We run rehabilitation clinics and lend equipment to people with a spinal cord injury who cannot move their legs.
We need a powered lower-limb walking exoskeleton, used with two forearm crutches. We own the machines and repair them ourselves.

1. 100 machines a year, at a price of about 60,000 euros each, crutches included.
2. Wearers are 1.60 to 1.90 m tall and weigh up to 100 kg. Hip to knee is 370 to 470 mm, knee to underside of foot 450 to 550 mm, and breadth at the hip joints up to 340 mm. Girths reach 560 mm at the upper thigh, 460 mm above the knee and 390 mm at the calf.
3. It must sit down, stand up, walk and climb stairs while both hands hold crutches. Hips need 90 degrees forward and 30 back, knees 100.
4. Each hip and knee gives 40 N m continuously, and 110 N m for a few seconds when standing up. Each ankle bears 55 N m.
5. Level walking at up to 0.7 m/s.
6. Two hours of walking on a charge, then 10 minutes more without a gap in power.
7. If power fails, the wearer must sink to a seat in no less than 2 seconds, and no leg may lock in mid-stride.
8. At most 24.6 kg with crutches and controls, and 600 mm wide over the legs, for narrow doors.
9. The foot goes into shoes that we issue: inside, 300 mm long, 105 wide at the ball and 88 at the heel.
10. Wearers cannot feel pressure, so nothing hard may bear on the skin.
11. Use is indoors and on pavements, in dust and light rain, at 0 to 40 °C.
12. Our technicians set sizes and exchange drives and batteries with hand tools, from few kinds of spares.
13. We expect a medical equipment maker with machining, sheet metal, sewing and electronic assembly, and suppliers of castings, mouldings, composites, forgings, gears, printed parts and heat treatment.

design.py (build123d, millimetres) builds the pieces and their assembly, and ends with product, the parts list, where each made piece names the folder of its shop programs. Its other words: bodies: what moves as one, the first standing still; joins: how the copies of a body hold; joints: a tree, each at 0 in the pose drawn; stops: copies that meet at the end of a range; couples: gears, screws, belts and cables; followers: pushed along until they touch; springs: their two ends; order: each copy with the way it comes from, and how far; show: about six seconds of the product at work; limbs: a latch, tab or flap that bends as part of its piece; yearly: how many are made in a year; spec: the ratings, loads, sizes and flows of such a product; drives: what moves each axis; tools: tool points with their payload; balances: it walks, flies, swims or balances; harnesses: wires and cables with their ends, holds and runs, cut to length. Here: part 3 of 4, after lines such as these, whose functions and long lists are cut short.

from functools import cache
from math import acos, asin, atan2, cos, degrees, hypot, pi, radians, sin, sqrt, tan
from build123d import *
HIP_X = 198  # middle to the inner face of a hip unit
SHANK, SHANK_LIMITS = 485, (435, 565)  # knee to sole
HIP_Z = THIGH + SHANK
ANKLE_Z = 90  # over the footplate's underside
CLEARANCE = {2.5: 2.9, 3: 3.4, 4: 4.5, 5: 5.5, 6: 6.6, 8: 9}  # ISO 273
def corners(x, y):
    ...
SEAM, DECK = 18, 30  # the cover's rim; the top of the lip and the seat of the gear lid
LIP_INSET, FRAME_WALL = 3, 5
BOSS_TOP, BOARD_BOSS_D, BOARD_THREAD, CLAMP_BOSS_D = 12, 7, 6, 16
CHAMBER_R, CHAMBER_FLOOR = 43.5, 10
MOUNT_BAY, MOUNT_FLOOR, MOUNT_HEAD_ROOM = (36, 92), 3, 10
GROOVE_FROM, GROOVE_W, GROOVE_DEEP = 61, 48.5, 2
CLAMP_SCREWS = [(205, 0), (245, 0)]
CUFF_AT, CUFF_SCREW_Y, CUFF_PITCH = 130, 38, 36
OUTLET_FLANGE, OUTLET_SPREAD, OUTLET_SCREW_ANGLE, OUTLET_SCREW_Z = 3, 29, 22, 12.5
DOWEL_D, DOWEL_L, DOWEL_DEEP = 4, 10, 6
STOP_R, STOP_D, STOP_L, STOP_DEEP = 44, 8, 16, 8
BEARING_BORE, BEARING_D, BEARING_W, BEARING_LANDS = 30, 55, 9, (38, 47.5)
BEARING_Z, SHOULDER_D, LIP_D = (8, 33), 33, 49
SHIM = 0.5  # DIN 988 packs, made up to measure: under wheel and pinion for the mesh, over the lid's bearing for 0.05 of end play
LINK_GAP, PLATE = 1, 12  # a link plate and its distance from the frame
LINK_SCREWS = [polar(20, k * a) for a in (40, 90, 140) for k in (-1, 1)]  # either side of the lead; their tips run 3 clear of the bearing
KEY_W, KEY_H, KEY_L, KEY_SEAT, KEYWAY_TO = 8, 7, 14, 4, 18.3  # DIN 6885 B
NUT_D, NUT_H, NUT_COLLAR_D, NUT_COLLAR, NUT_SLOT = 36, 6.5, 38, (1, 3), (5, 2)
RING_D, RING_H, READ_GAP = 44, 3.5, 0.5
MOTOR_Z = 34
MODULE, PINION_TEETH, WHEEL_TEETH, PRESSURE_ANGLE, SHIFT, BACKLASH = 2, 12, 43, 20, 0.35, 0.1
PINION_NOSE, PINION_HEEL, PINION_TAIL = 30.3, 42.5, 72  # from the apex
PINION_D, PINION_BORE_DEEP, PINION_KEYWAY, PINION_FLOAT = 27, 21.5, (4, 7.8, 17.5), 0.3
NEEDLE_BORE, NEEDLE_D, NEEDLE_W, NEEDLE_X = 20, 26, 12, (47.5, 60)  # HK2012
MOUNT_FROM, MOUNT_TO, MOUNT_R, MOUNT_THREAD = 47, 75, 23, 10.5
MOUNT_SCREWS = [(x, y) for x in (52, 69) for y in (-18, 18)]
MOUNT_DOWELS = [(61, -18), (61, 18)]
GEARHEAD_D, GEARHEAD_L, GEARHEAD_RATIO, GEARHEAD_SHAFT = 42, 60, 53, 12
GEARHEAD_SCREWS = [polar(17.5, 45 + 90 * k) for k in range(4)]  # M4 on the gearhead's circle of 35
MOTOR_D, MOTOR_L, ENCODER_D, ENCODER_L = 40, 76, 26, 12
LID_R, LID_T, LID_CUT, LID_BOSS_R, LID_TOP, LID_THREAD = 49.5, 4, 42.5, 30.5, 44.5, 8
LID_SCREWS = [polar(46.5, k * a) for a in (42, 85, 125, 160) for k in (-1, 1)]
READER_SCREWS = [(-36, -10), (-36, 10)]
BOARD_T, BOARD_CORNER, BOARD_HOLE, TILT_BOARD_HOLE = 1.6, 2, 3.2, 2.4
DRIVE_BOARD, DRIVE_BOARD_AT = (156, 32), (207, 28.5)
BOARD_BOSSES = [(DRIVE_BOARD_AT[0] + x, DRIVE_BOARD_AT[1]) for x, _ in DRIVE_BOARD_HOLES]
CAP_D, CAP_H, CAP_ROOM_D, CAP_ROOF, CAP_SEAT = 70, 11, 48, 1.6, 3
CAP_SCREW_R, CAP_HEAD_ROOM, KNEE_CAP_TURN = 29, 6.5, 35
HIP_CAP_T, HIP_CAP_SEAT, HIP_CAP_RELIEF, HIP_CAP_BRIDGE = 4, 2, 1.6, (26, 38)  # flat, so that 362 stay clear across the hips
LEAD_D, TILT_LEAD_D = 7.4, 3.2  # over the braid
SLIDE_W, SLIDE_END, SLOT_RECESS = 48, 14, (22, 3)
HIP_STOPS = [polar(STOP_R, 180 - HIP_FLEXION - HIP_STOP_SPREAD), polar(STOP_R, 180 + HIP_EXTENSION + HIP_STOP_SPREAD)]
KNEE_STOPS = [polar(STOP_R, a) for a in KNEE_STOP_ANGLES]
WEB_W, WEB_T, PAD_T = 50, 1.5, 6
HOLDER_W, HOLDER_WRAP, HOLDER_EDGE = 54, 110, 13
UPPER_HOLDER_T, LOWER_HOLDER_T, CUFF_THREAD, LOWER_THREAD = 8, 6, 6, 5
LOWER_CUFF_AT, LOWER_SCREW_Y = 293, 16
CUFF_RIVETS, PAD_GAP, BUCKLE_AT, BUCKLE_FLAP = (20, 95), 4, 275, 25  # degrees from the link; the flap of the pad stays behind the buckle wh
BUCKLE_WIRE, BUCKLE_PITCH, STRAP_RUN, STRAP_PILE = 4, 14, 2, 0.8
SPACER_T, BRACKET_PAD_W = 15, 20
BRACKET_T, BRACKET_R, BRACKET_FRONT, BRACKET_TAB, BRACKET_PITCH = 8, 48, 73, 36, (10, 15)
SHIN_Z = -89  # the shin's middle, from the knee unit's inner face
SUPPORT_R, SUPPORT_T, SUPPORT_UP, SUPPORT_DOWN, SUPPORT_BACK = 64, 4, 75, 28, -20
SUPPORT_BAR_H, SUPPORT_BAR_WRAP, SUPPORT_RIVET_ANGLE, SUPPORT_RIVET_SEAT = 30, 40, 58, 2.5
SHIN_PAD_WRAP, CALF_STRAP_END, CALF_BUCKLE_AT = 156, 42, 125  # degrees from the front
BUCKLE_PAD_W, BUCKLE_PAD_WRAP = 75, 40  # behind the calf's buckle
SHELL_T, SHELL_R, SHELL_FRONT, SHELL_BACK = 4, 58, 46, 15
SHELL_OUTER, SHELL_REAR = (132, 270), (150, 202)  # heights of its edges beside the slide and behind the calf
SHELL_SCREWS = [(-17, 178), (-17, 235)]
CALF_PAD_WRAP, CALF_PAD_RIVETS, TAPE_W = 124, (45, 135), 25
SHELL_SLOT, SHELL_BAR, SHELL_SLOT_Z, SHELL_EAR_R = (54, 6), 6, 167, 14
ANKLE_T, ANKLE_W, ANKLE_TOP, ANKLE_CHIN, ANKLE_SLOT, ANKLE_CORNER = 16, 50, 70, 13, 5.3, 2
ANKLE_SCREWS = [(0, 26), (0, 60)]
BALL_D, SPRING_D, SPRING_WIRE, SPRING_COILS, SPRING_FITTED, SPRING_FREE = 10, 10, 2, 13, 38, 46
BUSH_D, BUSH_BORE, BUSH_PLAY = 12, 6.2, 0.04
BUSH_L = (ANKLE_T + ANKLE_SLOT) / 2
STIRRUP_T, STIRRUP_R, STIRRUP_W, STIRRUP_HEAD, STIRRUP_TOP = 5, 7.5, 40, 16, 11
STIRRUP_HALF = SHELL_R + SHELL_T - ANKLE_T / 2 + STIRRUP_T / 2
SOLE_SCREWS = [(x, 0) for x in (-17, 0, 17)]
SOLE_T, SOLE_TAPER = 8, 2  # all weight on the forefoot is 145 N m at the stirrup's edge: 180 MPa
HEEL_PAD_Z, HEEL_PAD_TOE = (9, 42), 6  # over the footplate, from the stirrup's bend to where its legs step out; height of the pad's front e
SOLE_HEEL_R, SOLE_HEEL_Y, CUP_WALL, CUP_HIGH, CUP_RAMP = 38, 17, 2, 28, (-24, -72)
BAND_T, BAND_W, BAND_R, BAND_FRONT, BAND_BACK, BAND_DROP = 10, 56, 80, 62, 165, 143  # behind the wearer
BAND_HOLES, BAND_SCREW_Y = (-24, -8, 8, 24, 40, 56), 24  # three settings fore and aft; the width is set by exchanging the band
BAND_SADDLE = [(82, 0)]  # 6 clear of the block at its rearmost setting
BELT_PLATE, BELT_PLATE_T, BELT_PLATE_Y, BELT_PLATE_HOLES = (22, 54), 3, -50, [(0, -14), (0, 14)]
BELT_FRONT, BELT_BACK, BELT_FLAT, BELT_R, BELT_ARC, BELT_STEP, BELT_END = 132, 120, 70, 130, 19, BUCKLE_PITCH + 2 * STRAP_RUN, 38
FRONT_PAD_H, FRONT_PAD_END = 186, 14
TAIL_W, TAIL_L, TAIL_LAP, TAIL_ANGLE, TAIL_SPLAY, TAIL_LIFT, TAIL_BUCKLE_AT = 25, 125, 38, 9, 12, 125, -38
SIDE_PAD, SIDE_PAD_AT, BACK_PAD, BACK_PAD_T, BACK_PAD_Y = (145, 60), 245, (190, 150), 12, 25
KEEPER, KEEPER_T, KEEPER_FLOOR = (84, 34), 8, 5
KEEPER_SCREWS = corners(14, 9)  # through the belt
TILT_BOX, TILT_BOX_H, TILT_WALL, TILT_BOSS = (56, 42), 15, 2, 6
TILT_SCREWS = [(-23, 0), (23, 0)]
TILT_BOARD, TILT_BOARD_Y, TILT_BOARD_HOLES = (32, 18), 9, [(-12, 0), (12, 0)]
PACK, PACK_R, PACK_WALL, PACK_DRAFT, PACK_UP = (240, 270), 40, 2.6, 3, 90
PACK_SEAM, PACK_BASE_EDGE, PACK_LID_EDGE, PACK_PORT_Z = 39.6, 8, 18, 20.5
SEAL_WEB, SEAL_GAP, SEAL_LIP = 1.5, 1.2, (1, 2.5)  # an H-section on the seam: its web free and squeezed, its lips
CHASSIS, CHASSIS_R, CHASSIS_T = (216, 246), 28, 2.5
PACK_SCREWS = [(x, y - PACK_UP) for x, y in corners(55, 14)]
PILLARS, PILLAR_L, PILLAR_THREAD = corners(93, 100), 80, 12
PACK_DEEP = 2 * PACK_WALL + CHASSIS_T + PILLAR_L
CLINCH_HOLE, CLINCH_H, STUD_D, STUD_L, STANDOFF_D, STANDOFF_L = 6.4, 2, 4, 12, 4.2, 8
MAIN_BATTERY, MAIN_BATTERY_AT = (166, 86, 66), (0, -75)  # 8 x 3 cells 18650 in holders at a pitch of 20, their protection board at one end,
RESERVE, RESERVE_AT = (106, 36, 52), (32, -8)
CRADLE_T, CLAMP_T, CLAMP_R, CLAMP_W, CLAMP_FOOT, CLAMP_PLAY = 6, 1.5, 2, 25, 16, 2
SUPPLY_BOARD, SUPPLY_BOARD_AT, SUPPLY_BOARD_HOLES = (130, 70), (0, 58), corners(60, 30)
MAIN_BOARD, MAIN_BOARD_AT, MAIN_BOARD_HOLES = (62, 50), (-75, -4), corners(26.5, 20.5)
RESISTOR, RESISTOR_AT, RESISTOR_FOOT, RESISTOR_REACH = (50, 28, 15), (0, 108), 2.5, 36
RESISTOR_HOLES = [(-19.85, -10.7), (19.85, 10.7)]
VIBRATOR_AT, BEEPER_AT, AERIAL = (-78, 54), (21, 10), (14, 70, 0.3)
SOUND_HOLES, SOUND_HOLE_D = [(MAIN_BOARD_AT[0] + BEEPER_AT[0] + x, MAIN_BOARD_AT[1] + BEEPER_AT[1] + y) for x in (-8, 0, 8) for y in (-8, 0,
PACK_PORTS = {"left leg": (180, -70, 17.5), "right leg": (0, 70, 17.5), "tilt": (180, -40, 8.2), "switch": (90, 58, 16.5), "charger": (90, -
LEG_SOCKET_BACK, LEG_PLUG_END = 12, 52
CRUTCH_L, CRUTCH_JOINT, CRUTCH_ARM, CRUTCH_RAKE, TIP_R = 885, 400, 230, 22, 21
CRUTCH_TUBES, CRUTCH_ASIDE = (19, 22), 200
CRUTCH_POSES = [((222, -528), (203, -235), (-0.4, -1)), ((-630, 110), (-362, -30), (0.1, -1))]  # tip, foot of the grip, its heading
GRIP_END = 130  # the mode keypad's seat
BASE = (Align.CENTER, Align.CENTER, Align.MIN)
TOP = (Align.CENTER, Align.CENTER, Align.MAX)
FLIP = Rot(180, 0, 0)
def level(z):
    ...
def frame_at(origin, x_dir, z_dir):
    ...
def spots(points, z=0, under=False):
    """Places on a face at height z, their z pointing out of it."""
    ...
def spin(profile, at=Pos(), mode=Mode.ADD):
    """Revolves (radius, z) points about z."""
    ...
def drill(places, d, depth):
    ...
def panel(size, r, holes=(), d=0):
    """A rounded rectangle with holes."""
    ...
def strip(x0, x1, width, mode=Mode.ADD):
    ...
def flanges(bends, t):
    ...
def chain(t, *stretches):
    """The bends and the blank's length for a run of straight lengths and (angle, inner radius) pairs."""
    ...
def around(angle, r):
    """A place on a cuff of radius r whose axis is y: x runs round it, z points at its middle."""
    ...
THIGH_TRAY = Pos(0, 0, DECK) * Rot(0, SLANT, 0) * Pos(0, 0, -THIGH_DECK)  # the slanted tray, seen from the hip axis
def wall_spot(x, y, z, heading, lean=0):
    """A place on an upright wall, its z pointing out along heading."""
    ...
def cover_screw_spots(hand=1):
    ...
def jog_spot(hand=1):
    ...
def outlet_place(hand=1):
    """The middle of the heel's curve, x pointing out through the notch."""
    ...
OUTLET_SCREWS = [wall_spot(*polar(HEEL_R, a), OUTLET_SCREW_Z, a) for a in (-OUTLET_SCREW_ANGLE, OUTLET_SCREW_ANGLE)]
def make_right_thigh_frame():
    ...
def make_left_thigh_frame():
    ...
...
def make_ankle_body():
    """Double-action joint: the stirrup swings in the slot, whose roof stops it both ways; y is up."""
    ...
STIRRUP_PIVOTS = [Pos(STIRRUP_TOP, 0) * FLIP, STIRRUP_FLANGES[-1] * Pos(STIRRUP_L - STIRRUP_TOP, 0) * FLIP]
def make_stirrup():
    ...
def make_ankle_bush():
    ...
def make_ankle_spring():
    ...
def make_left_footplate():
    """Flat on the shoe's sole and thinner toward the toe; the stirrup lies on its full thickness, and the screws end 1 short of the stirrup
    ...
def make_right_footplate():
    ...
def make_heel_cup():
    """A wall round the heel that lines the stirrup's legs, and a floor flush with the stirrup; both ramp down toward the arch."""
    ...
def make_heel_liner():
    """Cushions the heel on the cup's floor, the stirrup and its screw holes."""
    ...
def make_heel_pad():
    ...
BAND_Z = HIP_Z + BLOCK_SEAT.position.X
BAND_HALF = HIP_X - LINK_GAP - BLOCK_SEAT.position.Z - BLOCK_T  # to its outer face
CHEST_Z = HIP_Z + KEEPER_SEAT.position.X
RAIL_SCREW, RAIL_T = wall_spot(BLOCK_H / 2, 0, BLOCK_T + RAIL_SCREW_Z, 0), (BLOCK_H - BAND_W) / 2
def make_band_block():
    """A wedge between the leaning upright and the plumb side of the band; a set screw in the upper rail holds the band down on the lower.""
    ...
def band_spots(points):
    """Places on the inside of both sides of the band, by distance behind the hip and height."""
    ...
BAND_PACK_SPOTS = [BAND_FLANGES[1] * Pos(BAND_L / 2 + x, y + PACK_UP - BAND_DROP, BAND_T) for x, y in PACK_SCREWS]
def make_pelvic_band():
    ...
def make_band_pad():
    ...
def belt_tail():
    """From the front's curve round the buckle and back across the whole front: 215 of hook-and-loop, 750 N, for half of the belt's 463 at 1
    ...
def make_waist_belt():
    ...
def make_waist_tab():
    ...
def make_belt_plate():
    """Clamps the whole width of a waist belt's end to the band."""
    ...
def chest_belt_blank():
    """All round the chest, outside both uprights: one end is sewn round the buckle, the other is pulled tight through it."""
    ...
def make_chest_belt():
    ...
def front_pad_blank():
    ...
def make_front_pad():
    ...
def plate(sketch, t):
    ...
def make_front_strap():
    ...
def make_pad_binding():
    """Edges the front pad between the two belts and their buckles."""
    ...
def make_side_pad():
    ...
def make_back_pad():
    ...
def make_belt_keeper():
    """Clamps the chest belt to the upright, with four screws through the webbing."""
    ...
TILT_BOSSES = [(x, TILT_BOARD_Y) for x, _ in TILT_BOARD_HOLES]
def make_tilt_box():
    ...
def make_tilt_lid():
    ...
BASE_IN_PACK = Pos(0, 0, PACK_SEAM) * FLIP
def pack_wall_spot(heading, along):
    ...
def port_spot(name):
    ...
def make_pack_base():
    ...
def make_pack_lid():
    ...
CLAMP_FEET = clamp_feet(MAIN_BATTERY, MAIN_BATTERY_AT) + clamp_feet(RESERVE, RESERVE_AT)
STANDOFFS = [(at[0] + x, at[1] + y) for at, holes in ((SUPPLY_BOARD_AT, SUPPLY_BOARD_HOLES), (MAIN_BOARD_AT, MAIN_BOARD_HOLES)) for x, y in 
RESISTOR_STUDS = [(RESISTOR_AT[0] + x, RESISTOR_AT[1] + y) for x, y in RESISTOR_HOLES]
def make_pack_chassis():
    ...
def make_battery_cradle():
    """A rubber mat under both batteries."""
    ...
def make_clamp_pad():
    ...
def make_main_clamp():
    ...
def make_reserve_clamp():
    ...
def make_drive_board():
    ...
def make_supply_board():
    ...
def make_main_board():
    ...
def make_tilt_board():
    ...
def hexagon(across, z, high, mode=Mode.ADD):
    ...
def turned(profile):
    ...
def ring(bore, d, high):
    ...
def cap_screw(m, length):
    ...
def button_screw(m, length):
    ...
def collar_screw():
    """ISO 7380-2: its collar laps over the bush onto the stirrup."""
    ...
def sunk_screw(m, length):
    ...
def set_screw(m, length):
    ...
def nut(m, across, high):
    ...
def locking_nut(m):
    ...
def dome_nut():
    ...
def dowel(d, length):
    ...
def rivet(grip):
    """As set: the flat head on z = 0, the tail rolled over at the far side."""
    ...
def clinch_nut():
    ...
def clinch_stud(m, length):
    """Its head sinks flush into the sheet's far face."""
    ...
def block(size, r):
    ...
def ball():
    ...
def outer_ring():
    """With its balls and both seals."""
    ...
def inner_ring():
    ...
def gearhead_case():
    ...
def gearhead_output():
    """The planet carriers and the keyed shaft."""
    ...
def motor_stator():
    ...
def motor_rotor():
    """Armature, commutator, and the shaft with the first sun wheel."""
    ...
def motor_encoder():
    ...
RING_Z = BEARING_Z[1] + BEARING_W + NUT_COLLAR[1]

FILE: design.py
def read_head():
    x, foot, top = READER_SCREWS[0][0], DECK + LID_T, RING_Z + RING_H
    with BuildPart() as p:
        extrude(Pos(x, 0, foot) * panel((10, 27), 2), 4)
        extrude(Pos(x, 0, foot) * panel((10, 13), 1), top - foot)
        with BuildSketch(level(RING_Z)):
            strip(x, -RING_D / 2 - READ_GAP, 13)
        extrude(amount=RING_H)
        drill(spots(READER_SCREWS, foot + 4), CLEARANCE[2.5], 4)
    return p.part


def jog_switch():
    with BuildPart() as p:
        spin([(0, -FRAME_WALL), (3, -FRAME_WALL), (3, 3), (1.2, 3), (1.4, 7), (0, 7)])
        with Locations((0, 0, -FRAME_WALL)):
            Box(7, 12, 10, align=TOP)
    return p.part


def jog_boot():
    with BuildPart() as p:
        hexagon(9, 0, 2.5)
        spin([(0, 0), (4, 0), (4, 7.5), (3, 8.5), (0, 8.5)])
        spin([(0, 0), (3, 0), (3, 4), (2, 4), (2, 7.5), (0, 7.5)], mode=Mode.SUBTRACT)
    return p.part


def gland(bore):
    with BuildPart() as p:
        spin([(0, -7), (4, -7), (4, 0), (5, 0), (5, 11), (3.8, 13), (0, 13)])
        hexagon(11, 0, 3)
        hexagon(11, 5, 5)
        Cylinder(bore / 2, 30, mode=Mode.SUBTRACT)
    return p.part


def tie_saddle():
    with BuildPart() as p:
        extrude(panel((7, 22), 1, [(0, 0)], CLEARANCE[3]), 1.5)
        with Locations((0, -7), (0, 7)):
            Box(7, 5, 4, align=BASE)
        with Locations((0, -7, 1.5), (0, 7, 1.5)):
            Box(7, 3, 1.3, align=BASE, mode=Mode.SUBTRACT)
    return p.part


def buckle(web):
    with BuildPart() as p:
        extrude(panel((web * 0.4 + 14, web + 9), 4), 5)
        fillet(p.faces().sort_by(Axis.Z)[-1].edges(), 1.5)
        with GridLocations(web * 0.2 + 4, 1, 2, 1):
            Box(web * 0.1 + 2, web + 1, 5, align=BASE, mode=Mode.SUBTRACT)
    return p.part


def loop_buckle():
    """Captive in its strap's sewn eye; the tail passes round its other bar."""
    with BuildPart() as p:
        with BuildSketch():
            RectangleRounded(BUCKLE_PITCH + BUCKLE_WIRE, WEB_W + 3 + 2 * BUCKLE_WIRE, BUCKLE_WIRE + 1)
            RectangleRounded(BUCKLE_PITCH - BUCKLE_WIRE, WEB_W + 3, 1, mode=Mode.SUBTRACT)
        extrude(amount=BUCKLE_WIRE / 2, both=True)
        fillet(p.edges().filter_by(Axis.Z, reverse=True), BUCKLE_WIRE / 2 - 0.05)
    return p.part


def pillar():
    with BuildPart() as p:
        hexagon(7, 0, PILLAR_L)
        drill([FLIP, Pos(0, 0, PILLAR_L)], 4, PILLAR_THREAD)
    return p.part


def brake_resistor():
    """A ribbed aluminium body with two feet, and a solder tag at each end."""
    length, width, high = RESISTOR
    with BuildPart() as p:
        Box(length, width / 2, high, align=BASE)
        with Locations((0, 0, high)), GridLocations(1, 3, 1, 4):
            Box(length, 1.2, 1.2, align=TOP, mode=Mode.SUBTRACT)
        with BuildSketch():
            with Locations(*((x, y / abs(y) * width / 4) for x, y in RESISTOR_HOLES)):
                Rectangle(10, width / 2)
        extrude(amount=RESISTOR_FOOT)
        with Locations((0, 0, high / 2)):
            Cylinder(4, length + 4, rotation=(0, 90, 0))
            Cylinder(1.2, 2 * RESISTOR_REACH, rotation=(0, 90, 0))
        drill(spots(RESISTOR_HOLES, RESISTOR_FOOT), 3.2, RESISTOR_FOOT)
    return p.part


def pack_seal():
    lip_t, lip_h = SEAL_LIP
    rim = lambda inset: panel([size - 2 * inset for size in PACK], PACK_R - inset)
    with BuildPart() as p:
        extrude(level(-lip_h) * (rim(-lip_t) - rim(PACK_WALL + lip_t)), SEAL_WEB + 2 * lip_h)
        for z in (-lip_h, SEAL_WEB):
            extrude(level(z) * (rim(0) - rim(PACK_WALL)), lip_h, mode=Mode.SUBTRACT)
    return p.part


def leg_socket():
    return turned([(0, -LEG_SOCKET_BACK), (7, -LEG_SOCKET_BACK), (7, -8), (8.5, -8), (8.5, 0), (11, 0), (11, 2.5), (8.5, 2.5), (8.5, 13), (0, 13)])


def leg_plug():
    """Coupling ring, body and the gland that grips the lead."""
    return turned([(0, 13), (8.5, 13), (8.5, 4), (10.5, 4), (11, 5), (11, 19), (9.5, 20), (9.5, 40), (8, 41), (8, LEG_PLUG_END - 3), (5.5, LEG_PLUG_END), (0, LEG_PLUG_END)])


def socket_cap():
    return turned([(0, 2), (4.85, 2), (4.85, 0), (7, 0), (7, 3), (6, 4), (0, 4)])


def main_switch():
    return turned([(0, -22), (7, -22), (7, -10), (8, -10), (8, 0), (9.5, 0), (8.5, 2), (6, 2), (6, 4), (0, 4.5)])


def charge_socket():
    return turned([(0, -13), (3.25, -13), (3.25, -8), (4, -8), (4, 0), (5, 0), (5, 2), (2.8, 2), (2.8, -8), (1, -8), (1, 1), (0, 1)])


def crutch_tip():
    with BuildPart() as p:
        Sphere(TIP_R)
        spin([(0, -10), (TIP_R, -10), (TIP_R + 1, 4), (18, 9), (TIP_R, 16), (TIP_R, 40), (14, 62), (13, 80), (0, 80)])
        drill(spots([(0, 0)], 80), CRUTCH_TUBES[0], 50)
    return p.part


def crutch_tube():
    """Two telescoping tubes with a collar and a row of holes."""
    low, high = (d / 2 for d in CRUTCH_TUBES)
    with BuildPart() as p:
        spin([(low - 1.3, 30), (low, 30), (low, CRUTCH_JOINT), (high + 1.5, CRUTCH_JOINT), (high + 1.5, CRUTCH_JOINT + 18), (high, CRUTCH_JOINT + 18),
              (high, CRUTCH_L - 30), (low, CRUTCH_L - 30), (low, CRUTCH_JOINT + 200), (low - 1.3, CRUTCH_JOINT + 200)])
        drill([wall_spot(0, high, CRUTCH_JOINT + 50 + 25 * k, 90) for k in range(8)], 6, 2 * high)
    return p.part


CRUTCH_CUFF = Pos(0, 0, CRUTCH_L) * Rot(0, -CRUTCH_RAKE, 0) * Pos(52, 0, CRUTCH_ARM)


def crutch_arm():
    """The moulded top: socket, raked stem and open forearm cuff; x is the way the grip points."""
    stem = Pos(0, 0, CRUTCH_L) * Rot(0, -CRUTCH_RAKE, 0)
    with BuildPart() as p:
        spin([(0, -85), (13.5, -85), (17, -20), (17, 12), (12, 18), (0, 18)], Pos(0, 0, CRUTCH_L))
        spin([(0, 0), (14, 0), (11, CRUTCH_ARM + 10), (7, CRUTCH_ARM + 16), (0, CRUTCH_ARM + 16)], stem)
        with BuildSketch(Plane(CRUTCH_CUFF)):
            Circle(48)
            Circle(43, mode=Mode.SUBTRACT)
            strip(0, 60, 22, Mode.SUBTRACT)
        extrude(amount=19, both=True)
        drill(spots([(0, 0)], CRUTCH_L - 30), CRUTCH_TUBES[1], 60)
        drill([wall_spot(30, 0, CRUTCH_L - 4, 0)], 22, 25)
    return p.part


def crutch_grip():
    return turned([(0, 5), (11, 5), (11, 17), (15, 18), (17, 65), (15, 112), (19, 120), (17, GRIP_END), (0, GRIP_END)])


def mode_keypad():
    """A round case on the grip's front end, with four keys under the thumb."""
    with BuildPart() as p:
        spin([(0, 0), (17, 0), (17, 8), (15, 10), (0, 10)])
        with Locations(*spots(corners(6, 6), 9)):
            Cylinder(4, 2.5, align=BASE)
    return p.part


def tapping_screw():
    return turned([(0, -6.5), (0.2, -6.5), (1.1, -4.7), (1.1, 0), (2.1, 0), (2.1, 1.1), (1.4, 1.8), (0, 1.8)])


SCREW_HEADS = {"ISO4762": cap_screw, "ISO7380": button_screw, "ISO10642": sunk_screw, "ISO4026": set_screw}
SCREWS = {  # those in metal, and the lock nuts, go in with medium threadlocker, which is no join here
    "Cover screw": ("ISO7380", 3, 8), "Mount screw": ("ISO4762", 5, 12), "Gearhead screw": ("ISO4762", 4, 35), "Lid screw": ("ISO4762", 3, 10),
    "Read head screw": ("ISO4762", 2.5, 8), "Saddle screw": ("ISO7380", 3, 6), "Drive board screw": ("ISO4762", 3, 6), "Link screw": ("ISO10642", 6, 18),
    "Cap screw": ("ISO4762", 3, 10), "Clamp screw": ("ISO10642", 8, 18), "Upper holder screw": ("ISO7380", CUFF_THREAD, 30), "Lower holder screw": ("ISO7380", LOWER_THREAD, 16),
    "Bracket screw": ("ISO7380", CUFF_THREAD, 30), "Support screw": ("ISO7380", 4, 14), "Shell screw": ("ISO7380", 5, 12), "Ankle screw": ("ISO10642", 8, 25),
    "Outer pivot screw": ("ISO7380", 6, 16), "Spring screw": ("ISO4026", 12, 10), "Sole screw": ("ISO10642", 5, 12), "Hip cap screw": ("ISO7380", 3, 10),
    "Block screw": ("ISO7380", 6, 22), "Band screw": ("ISO10642", 6, 20), "Keeper screw": ("ISO7380", 4, 12), "Tilt box screw": ("ISO7380", 3, 25),
    "Pack screw": ("ISO10642", 5, 18), "Pack lid screw": ("ISO7380", 4, 10), "Band saddle screw": ("ISO7380", 3, 6), "Rail screw": ("ISO4026", 5, 12),
    "Belt screw": ("ISO7380", 5, 12), "Lead clamp screw": ("ISO7380", 3, 8), "Pack board screw": ("ISO4762", 3, 6),
}


def standard_screw(name):
    standard, m, length = SCREWS[name]
    return SCREW_HEADS[standard](m, length)


# ================================================================ places
SIDES = (1, -1)  # the wearer's left and right
HANDS = (-1, 1, 1, -1)  # where the wide side lies: left hip, right hip, left knee, right knee
HIPS = [frame_at((s * HIP_X, 0, HIP_Z), (0, 0, -1), (s, 0, 0)) for s in SIDES]
THIGHS = [hip * THIGH_TRAY for hip in HIPS]
KNEE_HUBS = [tray * SLIDE_SEAT * KNEE_HUB for tray in THIGHS]
KNEE_X = KNEE_HUBS[0].position.X + PLATE + LINK_GAP
KNEES = [frame_at((s * KNEE_X, 0, SHANK), (0, 0, -1), (s, 0, 0)) for s in SIDES]
JOINTS, TRAYS = HIPS + KNEES, THIGHS + KNEES
APEXES = [joint * MOTOR_AXIS for joint in JOINTS]
GEARHEADS = [apex * Pos(0, 0, -MOUNT_TO) for apex in APEXES]
UPRIGHTS = [hip * Pos(0, 0, -LINK_GAP) * Rot(0, 180, 0) for hip in HIPS]
BLOCKS = [upright * Pos(BLOCK_SEAT.position) for upright in UPRIGHTS]
HUBS = [upright * Pos(0, 0, PLATE) for upright in UPRIGHTS] + KNEE_HUBS
CAPS = HUBS[:2] + [hub * Rot(0, 0, -hand * KNEE_CAP_TURN) for hub, hand in zip(KNEE_HUBS, HANDS)]
SHELL_X = KNEE_X + GROOVE_DEEP - PLATE
FOOT_X = SHELL_X - SHELL_T - SHELL_R
SHELLS = [frame_at((s * SHELL_X, -SHELL_FRONT, 0), (0, 1, 0), (-s, 0, 0)) for s in SIDES]
CALVES = [frame_at((s * FOOT_X, SHELL_BACK, sum(SHELL_REAR) / 2), (0, 1, 0), (1, 0, 0)) for s in SIDES]
ANKLES = [frame_at((s * (SHELL_X - ANKLE_T / 2), 0, ANKLE_Z), (0, s, 0), (s, 0, 0)) for s in SIDES]
STIRRUPS = [ankle * frame_at((0, STIRRUP_TOP, STIRRUP_T / 2), (0, -1, 0), (0, 0, -1)) for ankle in ANKLES]
INNER_PIVOTS = [stirrup * STIRRUP_PIVOTS[1] for stirrup in STIRRUPS]
THRUST_T = SHELL_R - STIRRUP_HALF
SOLES = [Pos(s * FOOT_X, 0) for s in SIDES]
BALL_DOWN = ANKLE_TOP - STIRRUP_TOP - BALL_D / 2
SPRING_DOWN = BALL_DOWN - sqrt((BALL_D / 2) ** 2 - (SPRING_D / 2 - SPRING_WIRE) ** 2)
SHINS = [knee * frame_at((CUFF_AT, 0, SHIN_Z), (0, 0, -hand), (0, hand, 0)) for knee, hand in zip(KNEES, HANDS[2:])]
BAND = frame_at((-BAND_HALF, -BAND_FRONT, BAND_Z), (0, 1, 0), (1, 0, 0))
TILT = UPRIGHTS[0] * TILT_SEAT
PACK_PLACE = frame_at((0, BAND_BACK + BAND_T, BAND_Z - BAND_DROP + PACK_UP), (-1, 0, 0), (0, 1, 0))
CHASSIS_TOP = PACK_PLACE * Pos(0, 0, PACK_WALL + CHASSIS_T)
BOARD_LEVEL = STANDOFF_L - CHASSIS_T


def on(parents, *children):
    return [parent * child for parent in parents for child in children]


def handed(parents, children, first=0):
    """Places that children(hand) gives in each unit."""
    return [parent * child for parent, hand in zip(parents, HANDS[first:]) for child in children(hand)]


def up(z):
    return Pos(0, 0, z)


def holder_place(x, screw_y, z):
    return lambda hand: [frame_at((x, hand * (screw_y + HOLDER_EDGE), z), (0, -hand, 0), (0, 0, -1))]

def cuff_places(level_name, holders):
    tab, r, t, _ = HOLDERS[level_name]
    middles = on(holders, Pos(tab, 0, t + r))
    return {f"{level_name} holder": holders, f"{level_name} holder screw": on(holders, *spots(HOLDER_HOLES, t)),
            f"{level_name} pad": on(middles, around(PAD_START, r - WEB_T)), f"{level_name} strap": on(middles, strap_middle(f"{level_name.lower()}_strap").inverse()),
            f"{level_name} rivet": on(middles, *rivet_spots(r - WEB_T, CUFF_RIVETS)), f"{level_name} buckle": on(middles, buckle_spot(BUCKLE_AT, r))}


def strap_place(name, side):
    return Rot(0, 0, 90 - 90 * side) * strap_middle(name).inverse()


def front_pad_place():
    blank, t, bends = front_pad_blank()
    middle = flanges(bends, t)[1] * Pos(blank.bounding_box().center().X, 0)
    return frame_at((0, -BELT_FRONT, (BAND_Z + CHEST_Z) / 2), (-1, 0, 0), (0, 1, 0)) * middle.inverse()


def chest_belt_place():
    """By its flat front, which follows the tail's bends and the curve beside the buckle."""
    bends, front = chest_belt_blank()[2], len(chain(WEB_T, *belt_tail())[0]) + 1
    middle = flanges(bends, WEB_T)[front] * Pos(bends[front][0] - BELT_FLAT, 0)
    return frame_at((0, -BELT_FRONT - WEB_T, CHEST_Z), (-1, 0, 0), (0, 1, 0)) * middle.inverse()


def front_spot(side, z, angle, r):
    """A place on the belts' curve beside the flat front: y is up, z points forward."""
    return Pos(side * BELT_FLAT, BELT_R - BELT_FRONT, z) * Rot(0, 0, side * angle) * Pos(0, -r) * Rot(90, 0, 0)


def binding_spots():
    blank, t, bends = front_pad_blank()
    return [Pos(FRONT_PAD_END / 2, 0) * FLIP, flanges(bends, t)[-1] * Pos(blank.bounding_box().max.X - FRONT_PAD_END / 2, 0) * FLIP]


def crutch_place(tip, grip, heading):
    lean = Vector(grip) - Vector(tip)
    along = Vector(lean.X, lean.Y, sqrt(CRUTCH_L ** 2 - lean.length ** 2)).normalized()
    return frame_at((*tip, TIP_R), along.cross(Vector(heading)).cross(along), along)


SHELL_STRAP_Y = SHELL_BAR / 2 - SHELL_FRONT + SHELL_BAR_R * cos(radians(SHELL_BAR_ANGLE))
OUTLETS = handed(THIGHS, lambda hand: [outlet_place(hand)])
BRACKETS = handed(KNEES, holder_place(CUFF_AT, CUFF_SCREW_Y, -SPACER_T), 2)
TAIL_R = sqrt((BELT_R - PAD_T) ** 2 - (TAIL_W / 2) ** 2)
TAILS = [front_spot(s, BAND_Z, TAIL_ANGLE, TAIL_R) * Rot(0, 0, s * TAIL_SPLAY) * Pos(0, TAIL_LAP - (WEB_W + TAIL_L) / 2, -WEB_T) for s in SIDES]
CRUTCHES = [crutch_place(*pose) for pose in CRUTCH_POSES]
PORTS = {name: PACK_PLACE * port_spot(name) for name in PACK_PORTS}
BAND_SADDLES = on(on([BAND], *band_spots(BAND_SADDLE)[::-1]), up(-BAND_T) * FLIP * Rot(0, 0, 90))
BELT_PLATES = on(on([BAND], *band_spots([(BELT_PLATE_Y, 0)])[::-1]), up(-BAND_T - WEB_T) * FLIP)
LEG_PORTS = [PORTS["left leg"], PORTS["right leg"]]
INSIDE_PORT = up(-PACK_WALL) * FLIP
PLACES = {
    "Left thigh frame": THIGHS[:1], "Right thigh frame": THIGHS[1:], "Left shank frame": KNEES[:1], "Right shank frame": KNEES[1:],
    "Left thigh cover": THIGHS[:1], "Right thigh cover": THIGHS[1:], "Left shank cover": KNEES[:1], "Right shank cover": KNEES[1:],
    "Cover screw": handed(TRAYS, cover_screw_spots),
    "Stop pin": [place * up(-STOP_DEEP) for joint, hand, pins in zip(JOINTS, HANDS, [HIP_STOPS] * 2 + [KNEE_STOPS] * 2)
                 for place in on([joint], *spots([(x, hand * y) for x, y in pins], under=True))],
    "Dowel": on(JOINTS, *spots(MOUNT_DOWELS, CHAMBER_FLOOR - DOWEL_DEEP)),
    "Bearing outer ring": on(JOINTS, *map(up, BEARING_Z)), "Bearing inner ring": on(JOINTS, *map(up, BEARING_Z)),
    "Output shaft": JOINTS, "Wheel key": on(JOINTS, wall_spot(BEARING_BORE / 2 - KEY_SEAT, 0, KEY_Z, 0)),
    "Bevel wheel": on(JOINTS, up(MOTOR_Z)), "Bevel pinion": on(APEXES, Rot(0, 0, 180 / PINION_TEETH)),
    "Wheel shim": on(JOINTS, up(BEARING_Z[0] + BEARING_W)), "Bearing shim": on(JOINTS, up(BEARING_Z[1] + BEARING_W)),
    "Pinion shim": on(APEXES, up(PINION_BORE_DEEP - PINION_TAIL - SHIM)), "Grease seal": on(APEXES, up(-MOUNT_FROM) * Rot(0, 0, -90)), "Shaft liner": JOINTS,
    "Motor mount": JOINTS, "Mount screw": on(JOINTS, *spots(MOUNT_SCREWS, CHAMBER_FLOOR - MOUNT_FLOOR, under=True)),
    "Needle cup": on(APEXES, *(up(-x - NEEDLE_W) for x in NEEDLE_X)),
    "Gearhead": GEARHEADS, "Gearhead output": on(GEARHEADS, Rot(0, 0, 180 / PINION_TEETH)),
    "Motor stator": on(GEARHEADS, up(-GEARHEAD_L)), "Motor rotor": on(GEARHEADS, up(-GEARHEAD_L)),
    "Motor encoder": on(GEARHEADS, up(-GEARHEAD_L - MOTOR_L)), "Gearhead screw": on(APEXES, *spots(GEARHEAD_SCREWS, -MOUNT_FROM)),
    "Gear lid": JOINTS, "Lid screw": on(JOINTS, *spots(LID_SCREWS, DECK + LID_T)), "Lock nut": on(JOINTS, up(BEARING_Z[1] + BEARING_W)),
    "Sensor ring": on(JOINTS, up(RING_Z)), "Read head": JOINTS, "Read head screw": on(JOINTS, *spots(READER_SCREWS, DECK + LID_T + 4)),
    "Tie saddle": handed(JOINTS, lambda hand: [saddle_spot(hand)]), "Saddle screw": handed(JOINTS, lambda hand: [saddle_spot(hand) * up(1.5)]),
    "Drive board": handed(TRAYS, lambda hand: [Pos(DRIVE_BOARD_AT[0], hand * DRIVE_BOARD_AT[1], BOSS_TOP)]),
    "Drive board screw": handed(TRAYS, lambda hand: spots([(x, hand * y) for x, y in BOARD_BOSSES], BOSS_TOP + BOARD_T)),
    "Jog switch": handed(TRAYS, lambda hand: [jog_spot(hand)]), "Jog boot": handed(TRAYS, lambda hand: [jog_spot(hand)]),
    "Lead clamp": OUTLETS, "Lead clamp screw": on(on(OUTLETS, *OUTLET_SCREWS), up(OUTLET_FLANGE)),
    "Link screw": on(HUBS, *spots(LINK_SCREWS)), "Hip cap": CAPS[:2], "Left knee cap": CAPS[2:3], "Right knee cap": CAPS[3:],
    "Cap screw": on(CAPS[2:], *spots(cap_screws(), CAP_SEAT)), "Hip cap screw": on(CAPS[:2], *spots(cap_screws(), HIP_CAP_SEAT)), "Hip pad": on(CAPS[:2], up(HIP_CAP_T)),
    "Left thigh slide": on(THIGHS[:1], SLIDE_SEAT), "Right thigh slide": on(THIGHS[1:], SLIDE_SEAT), "Shank slide": on(KNEES, SLIDE_SEAT),
    "Clamp screw": on(on(TRAYS, SLIDE_SEAT), *spots(CLAMP_SCREWS, SLOT_RECESS[1], under=True)),
    "Cuff spacer": handed(TRAYS, lambda hand: spots([(CUFF_AT, hand * CUFF_SCREW_Y)], under=True)),
    **cuff_places("Upper", handed(THIGHS, holder_place(CUFF_AT, CUFF_SCREW_Y, -SPACER_T))),
    **cuff_places("Lower", handed(THIGHS, holder_place(LOWER_CUFF_AT, LOWER_SCREW_Y, GROOVE_DEEP - PLATE))),
    "Knee bracket": BRACKETS, "Bracket screw": on(BRACKETS, *spots(HOLDER_HOLES, BRACKET_T)), "Knee support": SHINS,
    "Support insert": on(SHINS, *spots(SUPPORT_SCREWS, -BRACKET_FRONT, under=True)),
    "Support screw": on(SHINS, *spots(SUPPORT_SCREWS, -BRACKET_FRONT - BRACKET_T, under=True)),
    "Shin pad": on(SHINS, Pos(0, (SUPPORT_UP - SUPPORT_DOWN) / 2) * around(-SHIN_PAD_WRAP / 2, SUPPORT_R - SUPPORT_T)),
    "Calf strap": handed(SHINS, lambda hand: [strap_place("calf_strap", -hand)], 2), "Buckle tab": handed(SHINS, lambda hand: [strap_place("buckle_tab", hand)], 2),
    "Calf rivet": handed(SHINS, lambda hand: on(rivet_spots(CALF_R, [hand * a for a in SUPPORT_RIVETS]), FLIP), 2),
    "Calf buckle": handed(SHINS, lambda hand: [buckle_spot(hand * CALF_BUCKLE_AT, CALF_R)], 2), "Bracket pad": on(BRACKETS, Pos(HOLDER_EDGE, 0, BRACKET_T)),
    "Buckle pad": handed(SHINS, lambda hand: [around(hand * CALF_BUCKLE_AT - BUCKLE_PAD_WRAP / 2, SUPPORT_R)], 2),
    "Left calf shell": SHELLS[:1], "Right calf shell": SHELLS[1:],
    "Shell screw": [shell * Pos(SHELL_FRONT + y, -s * z, SHELL_T) for shell, s in zip(SHELLS, SIDES) for y, z in SHELL_SCREWS],
    "Calf pad": on(CALVES, around(CALF_PAD_START, SHELL_R - WEB_T)), "Shell tape": on(CALVES, around(CALF_PAD_START, SHELL_R)),
    "Shell rivet": on(CALVES, *rivet_spots(SHELL_R - WEB_T, CALF_PAD_RIVETS, [0])),
    "Shell strap": [frame_at((s * FOOT_X, SHELL_STRAP_Y, SHELL_SLOT_Z), (-1, 0, 0), (0, 1, 0)) * strap_place("shell_strap", s) for s in SIDES],
    "Ankle body": ANKLES, "Ankle screw": on(ANKLES, *spots(ANKLE_SCREWS, ANKLE_T / 2 + PLATE)), "Stirrup": STIRRUPS,
    "Ankle bush": [place for ankle, pivot in zip(ANKLES, INNER_PIVOTS) for place in (ankle * up(ANKLE_T / 2) * FLIP, pivot * up(THRUST_T + SHELL_T) * FLIP)],
    "Outer pivot screw": on(ANKLES, up(ANKLE_T / 2)), "Inner pivot screw": on(INNER_PIVOTS, up(THRUST_T + SHELL_T - BUSH_L) * FLIP),
    "Thrust washer": INNER_PIVOTS, "Pivot washer": on(INNER_PIVOTS, up(THRUST_T + SHELL_T)), "Pivot nut": on(INNER_PIVOTS, up(THRUST_T + SHELL_T + 1.6)),
    "Ankle ball": on(on(ANKLES, *CHANNEL_SPOTS), up(-BALL_DOWN)), "Ankle spring": on(on(ANKLES, *CHANNEL_SPOTS), up(-SPRING_DOWN)),
    "Spring screw": on(on(ANKLES, *CHANNEL_SPOTS), up(SPRING_FITTED - SPRING_DOWN + 10)),
    "Left footplate": SOLES[:1], "Right footplate": SOLES[1:], "Sole screw": on(SOLES, *spots(SOLE_SCREWS, under=True)), "Heel cup": on(SOLES, up(SOLE_T)),
    "Heel pad": on(SOLES, frame_at((CUP_WALL - SOLE_HEEL_R, CUP_RAMP[1], SOLE_T + HEEL_PAD_Z[0]), (0, 1, 0), (1, 0, 0))),
    "Heel liner": on(SOLES, up(SOLE_T + STIRRUP_T)), "Upright": UPRIGHTS, "Band block": BLOCKS, "Block screw": on(UPRIGHTS, *BLOCK_SCREW_SPOTS),
    "Rail screw": on(BLOCKS, RAIL_SCREW * up(SCREWS["Rail screw"][2] - RAIL_T)), "Rail nut": on(BLOCKS, RAIL_SCREW),
    "Pelvic band": [BAND], "Band screw": on([BAND], *band_spots([(-BAND_SCREW_Y, 0), (BAND_SCREW_Y, 0)])[::-1]), "Band pad": [BAND * up(BAND_T)],
    "Band saddle": BAND_SADDLES, "Band saddle screw": on(BAND_SADDLES, up(1.5)),
    **{name: [frame_at((s * (BAND_HALF + WEB_T), -BELT_END, BAND_Z), (0, -1, 0), (-s, 0, 0))] for name, s in zip(("Waist tab", "Waist belt"), SIDES)},
    "Belt buckle": [front_spot(1, z, BELT_ARC, BELT_R + WEB_T + BUCKLE_WIRE / 2) * Pos(BELT_STEP / 2, 0) for z in (BAND_Z, CHEST_Z)],
    "Belt plate": BELT_PLATES, "Belt screw": on(BELT_PLATES, *spots(BELT_PLATE_HOLES, BELT_PLATE_T)),
    "Chest belt": [chest_belt_place()], "Front pad": [front_pad_place()],
    "Pad binding": on([front_pad_place()], *binding_spots()), "Front strap": TAILS, "Front buckle": on(TAILS, Pos(0, TAIL_BUCKLE_AT, WEB_T) * Rot(0, 0, 90)),
    "Belt keeper": on(UPRIGHTS, KEEPER_SEAT), "Keeper screw": on(on(UPRIGHTS, KEEPER_SEAT), *spots(KEEPER_SCREWS, KEEPER_FLOOR)),
    "Side pad": on(UPRIGHTS, UPRIGHT_FLANGES[2] * Pos(SIDE_PAD_AT, 0, PLATE)), "Back pad": [PACK_PLACE * Pos(0, BACK_PAD_Y) * FLIP],
    "Tilt box": [TILT], "Tilt lid": [TILT * up(TILT_BOX_H)], "Tilt box screw": on([TILT], *spots(TILT_SCREWS, TILT_BOX_H + TILT_WALL + 1)),
    "Tilt board": [TILT * Pos(0, TILT_BOARD_Y, TILT_BOSS + 1)], "Tilt board screw": on([TILT], *spots(TILT_BOSSES, TILT_BOSS + 1 + BOARD_T)),
    "Pack base": [PACK_PLACE * BASE_IN_PACK], "Pack lid": [PACK_PLACE * up(PACK_SEAM)], "Pack chassis": [PACK_PLACE * up(PACK_WALL)],
    "Pack screw": on([BAND], *BAND_PACK_SPOTS), "Pack nut": on([CHASSIS_TOP], *spots(PACK_SCREWS)),
    "Chassis stud": on([CHASSIS_TOP], *spots(PILLARS + CLAMP_FEET, -CHASSIS_T)), "Standoff": on([CHASSIS_TOP], *spots(STANDOFFS, -CHASSIS_T)),
    "Pillar": on([CHASSIS_TOP], *spots(PILLARS)), "Pack lid screw": on([PACK_PLACE], *spots(PILLARS, PACK_DEEP)),
    "Battery cradle": [CHASSIS_TOP], "Main battery": [CHASSIS_TOP * Pos(*MAIN_BATTERY_AT, CRADLE_T)], "Reserve battery": [CHASSIS_TOP * Pos(*RESERVE_AT, CRADLE_T)],
    "Clamp pad": [CHASSIS_TOP * Pos(*at, CRADLE_T + size[2]) for size, at in ((MAIN_BATTERY, MAIN_BATTERY_AT), (RESERVE, RESERVE_AT))],
    "Main clamp": [CHASSIS_TOP * Pos(*CLAMP_FEET[0]) * Pos(-CLAMP_FOOT / 2, 0)],
    "Reserve clamp": [CHASSIS_TOP * Pos(*CLAMP_FEET[2]) * Pos(-CLAMP_FOOT / 2, 0)],
    "Battery nut": on([CHASSIS_TOP], *spots(CLAMP_FEET, CLAMP_T)), "Pack seal": [PACK_PLACE * up(PACK_SEAM)],
    "Sound membrane": [PACK_PLACE * Pos(*SOUND_HOLES[4], PACK_DEEP) * INSIDE_PORT], "Socket cap": [PORTS["charger"]],
    "Supply board": [CHASSIS_TOP * Pos(*SUPPLY_BOARD_AT, BOARD_LEVEL)], "Main board": [CHASSIS_TOP * Pos(*MAIN_BOARD_AT, BOARD_LEVEL)],
    "Pack board screw": on([CHASSIS_TOP], *spots(STANDOFFS, BOARD_LEVEL + BOARD_T)), "Vibrator": [CHASSIS_TOP * Pos(*VIBRATOR_AT)],
    "Brake resistor": [CHASSIS_TOP * Pos(*RESISTOR_AT)], "Resistor stud": on([CHASSIS_TOP], *spots(RESISTOR_STUDS, -CHASSIS_T)),
    "Resistor nut": on([CHASSIS_TOP], *spots(RESISTOR_STUDS, RESISTOR_FOOT)), "Aerial": [PACK_PLACE * pack_wall_spot(180, 30) * INSIDE_PORT],
    "Leg socket": LEG_PORTS, "Leg socket nut": on(LEG_PORTS, INSIDE_PORT), "Leg plug": LEG_PORTS,
    "Tilt gland": [PORTS["tilt"]], "Gland nut": [PORTS["tilt"] * INSIDE_PORT],
    "Main switch": [PORTS["switch"]], "Switch nut": [PORTS["switch"] * INSIDE_PORT],
    "Charge socket": [PORTS["charger"]], "Socket nut": [PORTS["charger"] * INSIDE_PORT],
    "Crutch tip": CRUTCHES, "Crutch tube": CRUTCHES, "Crutch arm": CRUTCHES, "Crutch grip": on(CRUTCHES, wall_spot(0, 0, CRUTCH_L - 4, 0)),
    "Mode keypad": on(CRUTCHES[1:], wall_spot(GRIP_END, 0, CRUTCH_L - 4, 0)),
}


def copies(name, piece):
    return [place * piece for place in PLACES[name]]


if __name__ == "__main__":
    assembly = Compound(children=[
        *copies("Left thigh frame", make_left_thigh_frame()),  # Left thigh frame
        *copies("Right thigh frame", make_right_thigh_frame()),  # Right thigh frame
        *copies("Left shank frame", make_left_shank_frame()),  # Left shank frame
        *copies("Right shank frame", make_right_shank_frame()),  # Right shank frame
        *copies("Left thigh cover", make_left_thigh_cover()),  # Left thigh cover
        *copies("Right thigh cover", make_right_thigh_cover()),  # Right thigh cover
        *copies("Left shank cover", make_left_shank_cover()),  # Left shank cover
        *copies("Right shank cover", make_right_shank_cover()),  # Right shank cover
        *copies("Gear lid", make_gear_lid()),  # Gear lid
        *copies("Motor mount", make_motor_mount()),  # Motor mount
        *copies("Output shaft", make_output_shaft()),  # Output shaft
        *copies("Lock nut", make_lock_nut()),  # Lock nut
        *copies("Bevel wheel", make_bevel_wheel()),  # Bevel wheel
        *copies("Bevel pinion", make_bevel_pinion()),  # Bevel pinion
        *copies("Hip cap", make_hip_cap()),  # Hip cap
        *copies("Drive board", make_drive_board()),  # Drive board
        *copies("Left thigh slide", make_left_thigh_slide()),  # Left thigh slide
        *copies("Right thigh slide", make_right_thigh_slide()),  # Right thigh slide
        *copies("Shank slide", make_shank_slide()),  # Shank slide
        *copies("Cuff spacer", make_cuff_spacer()),  # Cuff spacer
        *copies("Upper holder", make_upper_holder()),  # Upper holder
        *copies("Lower holder", make_lower_holder()),  # Lower holder
        *copies("Upper pad", make_upper_pad()),  # Upper pad
        *copies("Lower pad", make_lower_pad()),  # Lower pad
        *copies("Upper strap", make_upper_strap()),  # Upper strap
        *copies("Lower strap", make_lower_strap()),  # Lower strap
        *copies("Knee bracket", make_knee_bracket()),  # Knee bracket
        *copies("Knee support", make_knee_support()),  # Knee support
        *copies("Shin pad", make_shin_pad()),  # Shin pad
        *copies("Calf strap", make_calf_strap()),  # Calf strap
        *copies("Left calf shell", make_left_calf_shell()),  # Left calf shell
        *copies("Right calf shell", make_right_calf_shell()),  # Right calf shell
        *copies("Calf pad", make_calf_pad()),  # Calf pad
        *copies("Ankle body", make_ankle_body()),  # Ankle body
        *copies("Stirrup", make_stirrup()),  # Stirrup
        *copies("Ankle bush", make_ankle_bush()),  # Ankle bush
        *copies("Ankle spring", make_ankle_spring()),  # Ankle spring
        *copies("Left footplate", make_left_footplate()),  # Left footplate
        *copies("Right footplate", make_right_footplate()),  # Right footplate
        *copies("Upright", make_upright()),  # Upright
        *copies("Band block", make_band_block()),  # Band block
        *copies("Pelvic band", make_pelvic_band()),  # Pelvic band
        *copies("Band pad", make_band_pad()),  # Band pad
        *copies("Waist belt", make_waist_belt()),  # Waist belt
        *copies("Chest belt", make_chest_belt()),  # Chest belt
        *copies("Front pad", make_front_pad()),  # Front pad
        *copies("Front strap", make_front_strap()),  # Front strap
        *copies("Belt keeper", make_belt_keeper()),  # Belt keeper
        *copies("Side pad", make_side_pad()),  # Side pad
        *copies("Back pad", make_back_pad()),  # Back pad
        *copies("Tilt box", make_tilt_box()),  # Tilt box
        *copies("Tilt lid", make_tilt_lid()),  # Tilt lid
        *copies("Tilt board", make_tilt_board()),  # Tilt board
        *copies("Pack base", make_pack_base()),  # Pack base
        *copies("Pack lid", make_pack_lid()),  # Pack lid
        *copies("Pack chassis", make_pack_chassis()),  # Pack chassis
        *copies("Battery cradle", make_battery_cradle()),  # Battery cradle
        *copies("Main clamp", make_main_clamp()),  # Main clamp
        *copies("Reserve clamp", make_reserve_clamp()),  # Reserve clamp
        *copies("Supply board", make_supply_board()),  # Supply board
        *copies("Main board", make_main_board()),  # Main board
        *copies("Clamp pad", make_clamp_pad()),  # Clamp pad
        *copies("Left knee cap", make_left_knee_cap()),  # Left knee cap
        *copies("Right knee cap", make_right_knee_cap()),  # Right knee cap
        *copies("Buckle tab", make_buckle_tab()),  # Buckle tab
        *copies("Buckle pad", make_buckle_pad()),  # Buckle pad
        *copies("Heel cup", make_heel_cup()),  # Heel cup
        *copies("Shaft liner", make_shaft_liner()),  # Shaft liner
        *copies("Grease seal", make_grease_seal()),  # Grease seal
        *copies("Lead clamp", make_lead_clamp()),  # Lead clamp
        *copies("Shell strap", make_shell_strap()),  # Shell strap
        *copies("Shell tape", make_shell_tape()),  # Shell tape
        *copies("Bracket pad", make_bracket_pad()),  # Bracket pad
        *copies("Belt plate", make_belt_plate()),  # Belt plate
        *copies("Pad binding", make_pad_binding()),  # Pad binding
        *copies("Waist tab", make_waist_tab()),  # Waist tab
        *copies("Hip pad", make_hip_pad()),  # Hip pad
        *copies("Heel liner", make_heel_liner()),  # Heel liner
        *copies("Heel pad", make_heel_pad()),  # Heel pad
        *copies("Gearhead", gearhead_case()),  # Gearhead
        *copies("Gearhead output", gearhead_output()),  # Gearhead output
        *copies("Motor stator", motor_stator()),  # Motor stator
        *copies("Motor rotor", motor_rotor()),  # Motor rotor
        *copies("Motor encoder", motor_encoder()),  # Motor encoder
        *copies("Bearing outer ring", outer_ring()),  # Bearing outer ring
        *copies("Bearing inner ring", inner_ring()),  # Bearing inner ring
        *copies("Needle cup", ring(NEEDLE_BORE + 0.04, NEEDLE_D, NEEDLE_W)),  # Needle cup
        *copies("Wheel key", plate(panel((KEY_L, KEY_W), 0.2), KEY_H)),  # Wheel key
        *copies("Wheel shim", ring(BEARING_BORE + 0.1, 42, SHIM)),  # Wheel shim
        *copies("Bearing shim", ring(45, BEARING_D - 0.1, SHIM)),  # Bearing shim
        *copies("Pinion shim", ring(6, GEARHEAD_SHAFT - 0.1, SHIM)),  # Pinion shim
        *copies("Sensor ring", ring(NUT_D + 0.06, RING_D, RING_H)),  # Sensor ring
        *copies("Read head", read_head()),  # Read head
        *copies("Jog switch", jog_switch()),  # Jog switch
        *copies("Jog boot", jog_boot()),  # Jog boot
        *copies("Tie saddle", tie_saddle()),  # Tie saddle
        *copies("Band saddle", tie_saddle()),  # Band saddle
        *copies("Stop pin", dowel(STOP_D, STOP_L)),  # Stop pin
        *copies("Dowel", dowel(DOWEL_D, DOWEL_L)),  # Dowel
        *copies("Upper rivet", rivet(UPPER_HOLDER_T + WEB_T)),  # Upper rivet
        *copies("Lower rivet", rivet(LOWER_HOLDER_T + WEB_T)),  # Lower rivet
        *copies("Shell rivet", rivet(SHELL_T + WEB_T)),  # Shell rivet
        *copies("Calf rivet", rivet(WEB_T + SUPPORT_RIVET_SEAT)),  # Calf rivet

        *copies("Upper buckle", loop_buckle()),  # Upper buckle
        *copies("Lower buckle", loop_buckle()),  # Lower buckle
        *copies("Calf buckle", loop_buckle()),  # Calf buckle
        *copies("Belt buckle", loop_buckle()),  # Belt buckle
        *copies("Front buckle", buckle(TAIL_W)),  # Front buckle
        *copies("Support insert", turned([(2, -6), (2.5, -6), (2.5, 0), (2, 0)])),  # Support insert
        *copies("Thrust washer", ring(BUSH_D + 0.2, 24, THRUST_T)),  # Thrust washer
        *copies("Pivot washer", ring(6.4, 18, 1.6)),  # Pivot washer
        *copies("Pivot nut", locking_nut(6)),  # Pivot nut
        *copies("Ankle ball", ball()),  # Ankle ball
        *copies("Pack nut", clinch_nut()),  # Pack nut
        *copies("Standoff", ring(3, STANDOFF_D, STANDOFF_L)),  # Standoff
        *copies("Pillar", pillar()),  # Pillar
        *copies("Main battery", block(MAIN_BATTERY, 9)),  # Main battery
        *copies("Reserve battery", block(RESERVE, 4)),  # Reserve battery
        *copies("Vibrator", turned([(0, 0), (6, 0), (6, 3.4), (0, 3.4)])),  # Vibrator
        *copies("Aerial", plate(panel(AERIAL[:2], 1), AERIAL[2])),  # Aerial
        *copies("Chassis stud", clinch_stud(STUD_D, STUD_L)),  # Chassis stud
        *copies("Brake resistor", brake_resistor()),  # Brake resistor
        *copies("Resistor stud", clinch_stud(3, 10)),  # Resistor stud
        *copies("Resistor nut", locking_nut(3)),  # Resistor nut
        *copies("Rail nut", dome_nut()),  # Rail nut
        *copies("Battery nut", locking_nut(4)),  # Battery nut
        *copies("Pack seal", pack_seal()),  # Pack seal
        *copies("Sound membrane", plate(panel((30, 30), 4), 0.3)),  # Sound membrane
        *copies("Socket cap", socket_cap()),  # Socket cap
        *copies("Leg socket", leg_socket()),  # Leg socket
        *copies("Leg socket nut", nut(17, 20, 3)),  # Leg socket nut
        *copies("Leg plug", leg_plug()),  # Leg plug
        *copies("Tilt gland", gland(TILT_LEAD_D)),  # Tilt gland
        *copies("Gland nut", nut(8, 13, 4)),  # Gland nut
        *copies("Main switch", main_switch()),  # Main switch
        *copies("Switch nut", nut(16, 19, 3)),  # Switch nut
        *copies("Charge socket", charge_socket()),  # Charge socket
        *copies("Socket nut", nut(8, 13, 4)),  # Socket nut
        *copies("Crutch tip", crutch_tip()),  # Crutch tip
        *copies("Crutch tube", crutch_tube()),  # Crutch tube
        *copies("Crutch arm", crutch_arm()),  # Crutch arm
        *copies("Crutch grip", crutch_grip()),  # Crutch grip
        *copies("Mode keypad", mode_keypad()),  # Mode keypad
        *copies("Tilt board screw", tapping_screw()),  # Tilt board screw
        *copies("Cover screw", standard_screw("Cover screw")),  # Cover screw
        *copies("Mount screw", standard_screw("Mount screw")),  # Mount screw
        *copies("Gearhead screw", standard_screw("Gearhead screw")),  # Gearhead screw
        *copies("Lid screw", standard_screw("Lid screw")),  # Lid screw
        *copies("Read head screw", standard_screw("Read head screw")),  # Read head screw
        *copies("Saddle screw", standard_screw("Saddle screw")),  # Saddle screw
        *copies("Band saddle screw", standard_screw("Band saddle screw")),  # Band saddle screw
        *copies("Drive board screw", standard_screw("Drive board screw")),  # Drive board screw
        *copies("Link screw", standard_screw("Link screw")),  # Link screw
        *copies("Cap screw", standard_screw("Cap screw")),  # Cap screw
        *copies("Hip cap screw", standard_screw("Hip cap screw")),  # Hip cap screw
        *copies("Rail screw", standard_screw("Rail screw")),  # Rail screw
        *copies("Clamp screw", standard_screw("Clamp screw")),  # Clamp screw
        *copies("Upper holder screw", standard_screw("Upper holder screw")),  # Upper holder screw
        *copies("Lower holder screw", standard_screw("Lower holder screw")),  # Lower holder screw
        *copies("Bracket screw", standard_screw("Bracket screw")),  # Bracket screw
        *copies("Support screw", standard_screw("Support screw")),  # Support screw
        *copies("Shell screw", standard_screw("Shell screw")),  # Shell screw
        *copies("Ankle screw", standard_screw("Ankle screw")),  # Ankle screw
        *copies("Outer pivot screw", standard_screw("Outer pivot screw")),  # Outer pivot screw
        *copies("Inner pivot screw", collar_screw()),  # Inner pivot screw
        *copies("Spring screw", standard_screw("Spring screw")),  # Spring screw
        *copies("Sole screw", standard_screw("Sole screw")),  # Sole screw
        *copies("Block screw", standard_screw("Block screw")),  # Block screw
        *copies("Band screw", standard_screw("Band screw")),  # Band screw
        *copies("Keeper screw", standard_screw("Keeper screw")),  # Keeper screw
        *copies("Tilt box screw", standard_screw("Tilt box screw")),  # Tilt box screw
        *copies("Pack screw", standard_screw("Pack screw")),  # Pack screw
        *copies("Pack lid screw", standard_screw("Pack lid screw")),  # Pack lid screw
        *copies("Belt screw", standard_screw("Belt screw")),  # Belt screw
        *copies("Lead clamp screw", standard_screw("Lead clamp screw")),  # Lead clamp screw
        *copies("Pack board screw", standard_screw("Pack board screw")),  # Pack board screw
    ])


# ================================================================ the product
SIDE_NAMES = ("left", "right")
UNITS = ("left hip", "right hip", "left knee", "right knee")
LINKS = ("left thigh", "right thigh", "left shank", "right shank")
CARRIERS = ("pelvis", "pelvis", "left thigh slide", "right thigh slide")  # what each output shaft is bolted to
FRAMES = [f"{link.capitalize()} frame-1" for link in LINKS]
COVERS = [f"{link.capitalize()} cover-1" for link in LINKS]
SLIDES = ["Left thigh slide-1", "Right thigh slide-1", "Shank slide-1", "Shank slide-2"]
JOINT_CAPS = ["Hip cap-1", "Hip cap-2", "Left knee cap-1", "Right knee cap-1"]
CRUTCH_PARTS = ("Crutch tip", "Crutch tube", "Crutch arm", "Crutch grip")


def share(k, of, *names):
    """The copies of these pieces that belong to the k-th of so many units."""
    return [f"{name}-{k * n + i + 1}" for name in names for n in [len(PLACES[name]) // of] for i in range(n)]


def in_unit(k, *names):
    return share(k, 4, *names)


def in_leg(k, *names):
    return share(k, 2, *names)


def every(*names):
    return share(0, 1, *names)


def place_of(copy):
    name, _, number = copy.rpartition("-")
    return PLACES[name][int(number) - 1]


def point(place, x=0, y=0, z=0):
    return [round(v, 3) for v in (place * Pos(x, y, z)).position]


def way(place, x=0, y=0, z=1):
    return [round(v, 6) for v in ((place * Pos(x, y, z)).position - place.position).normalized()]


def made(material, finish, *names):
    return {name: {"folder": name.lower().replace(" ", "_"), "material": material, "finish": finish} for name in names}


def bought(name, material, finish, grams, *threads):
    return {"bought": name, "material": material, "finish": finish, "grams": grams, **({"threads": list(threads)} if threads else {})}


def thread(male, d, pitch, z0, z1, at=(0, 0)):
    return {"male": male, "d": d, "pitch": pitch, "from": [*at, z0], "to": [*at, z1]}


GEARMOTOR = "planetary gearmotor 42 mm, gearbox 53:1 for 36 N m, brushed DC motor 24 V 180 W, 0.3 ohm, 0.25 N m at 7000 rpm, with 500-line encoder"
JOINT_BEARING = "deep groove ball bearing 16006-2RS 30x55x9"
CRUTCH = "adjustable forearm crutch with a grip of PA6"
ANODISED, BLACK, CLOTH = "black anodised", "#1b1b1d plastic", "#161617 fabric"
PIECES = {
    **made("aluminium 7075-T6", ANODISED, "Left thigh frame", "Right thigh frame", "Left shank frame", "Right shank frame",
           "Upright", "Left thigh slide", "Right thigh slide", "Shank slide", "Upper holder", "Lower holder", "Knee bracket", "Left footplate", "Right footplate"),
    **made("aluminium 7075-T6", "aluminium", "Gear lid", "Motor mount"),
    **made("aluminium 6061-T6", ANODISED, "Band block", "Pelvic band", "Cuff spacer"),
    **made("aluminium 5052-H32", ANODISED, "Belt plate"),
    **made("aluminium 5052-H32", "aluminium", "Pack chassis", "Main clamp", "Reserve clamp"),
    **made("ABS", BLACK, "Left thigh cover", "Right thigh cover", "Left shank cover", "Right shank cover"),
    **made("ABS V0", BLACK, "Pack base", "Pack lid"),
    **made("PA12", BLACK, "Hip cap", "Left knee cap", "Right knee cap", "Knee support", "Heel cup", "Belt keeper", "Tilt box", "Tilt lid", "Shaft liner", "Lead clamp"),
    **made("PP", BLACK, "Left calf shell", "Right calf shell"),
    **made("fabric", CLOTH, "Upper pad", "Lower pad", "Upper strap", "Lower strap", "Shin pad", "Calf strap", "Buckle tab", "Calf pad", "Band pad", "Hip pad", "Heel liner", "Heel pad", "Buckle pad", "Waist tab",
           "Waist belt", "Chest belt", "Front pad", "Front strap", "Side pad", "Back pad", "Shell strap", "Shell tape", "Bracket pad", "Pad binding"),  # the pads are cloth over foam
    **made("rubber EPDM", "black rubber", "Battery cradle"),
    **made("felt", "grey felt", "Grease seal"),
    **made("foam", "black rubber", "Clamp pad"),
    **made("case-hardening steel 16MnCr5", "steel", "Bevel wheel", "Bevel pinion"),
    **made("alloy steel 42CrMo4", "blackened steel", "Output shaft"),
    **made("stainless steel 303", "stainless steel", "Lock nut", "Ankle body"),
    **made("stainless steel 420", "stainless steel", "Stirrup"),  # hardened
    **made("phosphor bronze", "bronze", "Ankle bush"),
    **made("spring steel", "steel", "Ankle spring"),
    **made("FR4", "green plastic", "Drive board", "Supply board", "Main board", "Tilt board"),
    **{name: {"bought": f"{standard} M{m}x{length}"} for name, (standard, m, length) in SCREWS.items()},
